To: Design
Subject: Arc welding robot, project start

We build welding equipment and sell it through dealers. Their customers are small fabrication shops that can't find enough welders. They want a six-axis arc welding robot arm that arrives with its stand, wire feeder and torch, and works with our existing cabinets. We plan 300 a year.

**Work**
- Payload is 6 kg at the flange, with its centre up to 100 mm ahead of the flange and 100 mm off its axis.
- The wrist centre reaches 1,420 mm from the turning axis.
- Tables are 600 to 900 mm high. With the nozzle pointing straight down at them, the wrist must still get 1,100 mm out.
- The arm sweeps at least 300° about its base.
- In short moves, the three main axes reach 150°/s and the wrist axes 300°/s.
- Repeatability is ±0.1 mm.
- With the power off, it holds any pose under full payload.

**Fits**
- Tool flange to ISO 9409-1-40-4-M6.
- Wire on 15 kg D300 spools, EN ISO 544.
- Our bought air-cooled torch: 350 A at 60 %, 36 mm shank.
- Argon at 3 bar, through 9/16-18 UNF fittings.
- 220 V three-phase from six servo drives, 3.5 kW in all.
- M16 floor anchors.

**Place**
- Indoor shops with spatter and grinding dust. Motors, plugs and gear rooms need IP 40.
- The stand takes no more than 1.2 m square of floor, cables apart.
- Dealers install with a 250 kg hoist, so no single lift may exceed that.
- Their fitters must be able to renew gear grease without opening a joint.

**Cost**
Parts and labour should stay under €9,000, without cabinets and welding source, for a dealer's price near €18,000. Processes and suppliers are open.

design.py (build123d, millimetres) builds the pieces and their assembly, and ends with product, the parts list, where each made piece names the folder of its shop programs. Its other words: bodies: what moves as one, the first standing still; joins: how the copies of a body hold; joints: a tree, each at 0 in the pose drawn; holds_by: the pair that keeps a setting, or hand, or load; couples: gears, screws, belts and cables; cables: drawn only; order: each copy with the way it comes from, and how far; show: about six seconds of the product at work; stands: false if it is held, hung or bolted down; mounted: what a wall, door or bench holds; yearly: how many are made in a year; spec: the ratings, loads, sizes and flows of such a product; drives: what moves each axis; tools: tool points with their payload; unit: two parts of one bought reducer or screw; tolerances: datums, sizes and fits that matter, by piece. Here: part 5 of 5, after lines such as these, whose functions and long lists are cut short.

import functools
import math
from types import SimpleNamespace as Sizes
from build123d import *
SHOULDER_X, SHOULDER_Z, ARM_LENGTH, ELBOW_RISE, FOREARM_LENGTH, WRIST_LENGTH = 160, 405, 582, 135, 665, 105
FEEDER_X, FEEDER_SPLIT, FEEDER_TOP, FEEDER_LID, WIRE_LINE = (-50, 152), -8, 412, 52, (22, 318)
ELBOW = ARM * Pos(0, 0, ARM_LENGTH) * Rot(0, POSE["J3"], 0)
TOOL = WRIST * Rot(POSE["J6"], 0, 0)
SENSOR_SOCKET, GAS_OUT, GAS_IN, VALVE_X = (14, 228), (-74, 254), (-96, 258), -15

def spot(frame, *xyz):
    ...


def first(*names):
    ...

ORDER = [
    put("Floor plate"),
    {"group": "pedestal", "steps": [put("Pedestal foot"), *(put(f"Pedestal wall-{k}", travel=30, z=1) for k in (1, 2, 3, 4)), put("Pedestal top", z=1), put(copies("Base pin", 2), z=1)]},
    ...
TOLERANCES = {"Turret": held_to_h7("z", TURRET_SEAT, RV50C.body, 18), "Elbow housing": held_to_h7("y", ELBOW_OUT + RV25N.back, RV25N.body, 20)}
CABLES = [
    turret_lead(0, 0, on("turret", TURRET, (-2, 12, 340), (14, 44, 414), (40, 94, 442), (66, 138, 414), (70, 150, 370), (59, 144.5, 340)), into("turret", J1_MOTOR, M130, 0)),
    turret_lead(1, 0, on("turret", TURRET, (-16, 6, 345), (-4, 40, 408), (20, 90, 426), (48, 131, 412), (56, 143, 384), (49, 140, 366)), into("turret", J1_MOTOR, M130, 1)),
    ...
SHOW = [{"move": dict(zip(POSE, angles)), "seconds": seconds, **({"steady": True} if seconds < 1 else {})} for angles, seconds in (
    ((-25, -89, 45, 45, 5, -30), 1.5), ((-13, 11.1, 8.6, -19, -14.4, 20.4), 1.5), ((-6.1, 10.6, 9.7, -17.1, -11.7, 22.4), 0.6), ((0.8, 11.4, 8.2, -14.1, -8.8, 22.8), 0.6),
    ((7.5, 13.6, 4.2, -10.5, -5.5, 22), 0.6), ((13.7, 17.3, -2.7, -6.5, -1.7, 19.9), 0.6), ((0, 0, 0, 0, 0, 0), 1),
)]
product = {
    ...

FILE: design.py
    # Each rating is the lesser of the reducer's own and of motor torque x ratio x efficiency (0.8 cycloidal, 0.7 strain wave).
    # The speeds are for short moves: they ask 3,400 rpm of the J1 motor and 5,000 of the J6 motor, above the rated 3,000.
    "drives": [
        {"joint": "J1", "by": ["Main motor stator-1", "Main motor rotor-1"], "rated": 490, "peak": 1225, "speed": 175, "brake": True},
        {"joint": "J2", "by": ["Main motor stator-2", "Main motor rotor-2"], "rated": 580, "peak": 1500, "speed": 175, "brake": True},
        {"joint": "J3", "by": ["J3 motor stator-1", "J3 motor rotor-1"], "rated": 240, "peak": 610, "speed": 185, "brake": True},
        {"joint": "J4", "by": ["Wrist motor stator-1", "Wrist motor rotor-1"], "rated": 33, "peak": 73, "speed": 330, "brake": True},
        {"joint": "J5", "by": ["Wrist motor stator-2", "Wrist motor rotor-2"], "rated": 21, "peak": 44, "speed": 360, "brake": True},
        {"joint": "J6", "by": ["J6 motor stator-1", "J6 motor rotor-1"], "rated": 11, "peak": 33, "speed": 600, "brake": True, "with": "J5"},
    ],
    "tools": [{"on": "Tool flange-1", "at": spot(TOOL, WRIST_LENGTH, 0, 0), "payload_kg": 6}],
    "stands": False,
    "mounted": first("Floor plate"),
    "tolerances": TOLERANCES,
    "cables": CABLES,
    "order": ORDER,
    "show": SHOW,
    # IP 40 is that of motors, plugs and gear rooms; the cable rooms are open round the harness
    "spec": {"grams": 400000, "volts": 220, "watts": 3500, "ip": 40,
             "flows": [{"of": "argon", "bar": 3, "in": spot(ELBOW, FEEDER_X[0] - 30, *GAS_IN), "out": spot(ELBOW, FEEDER_X[1] + 30, *GAS_OUT), "bore": 5}]},
}
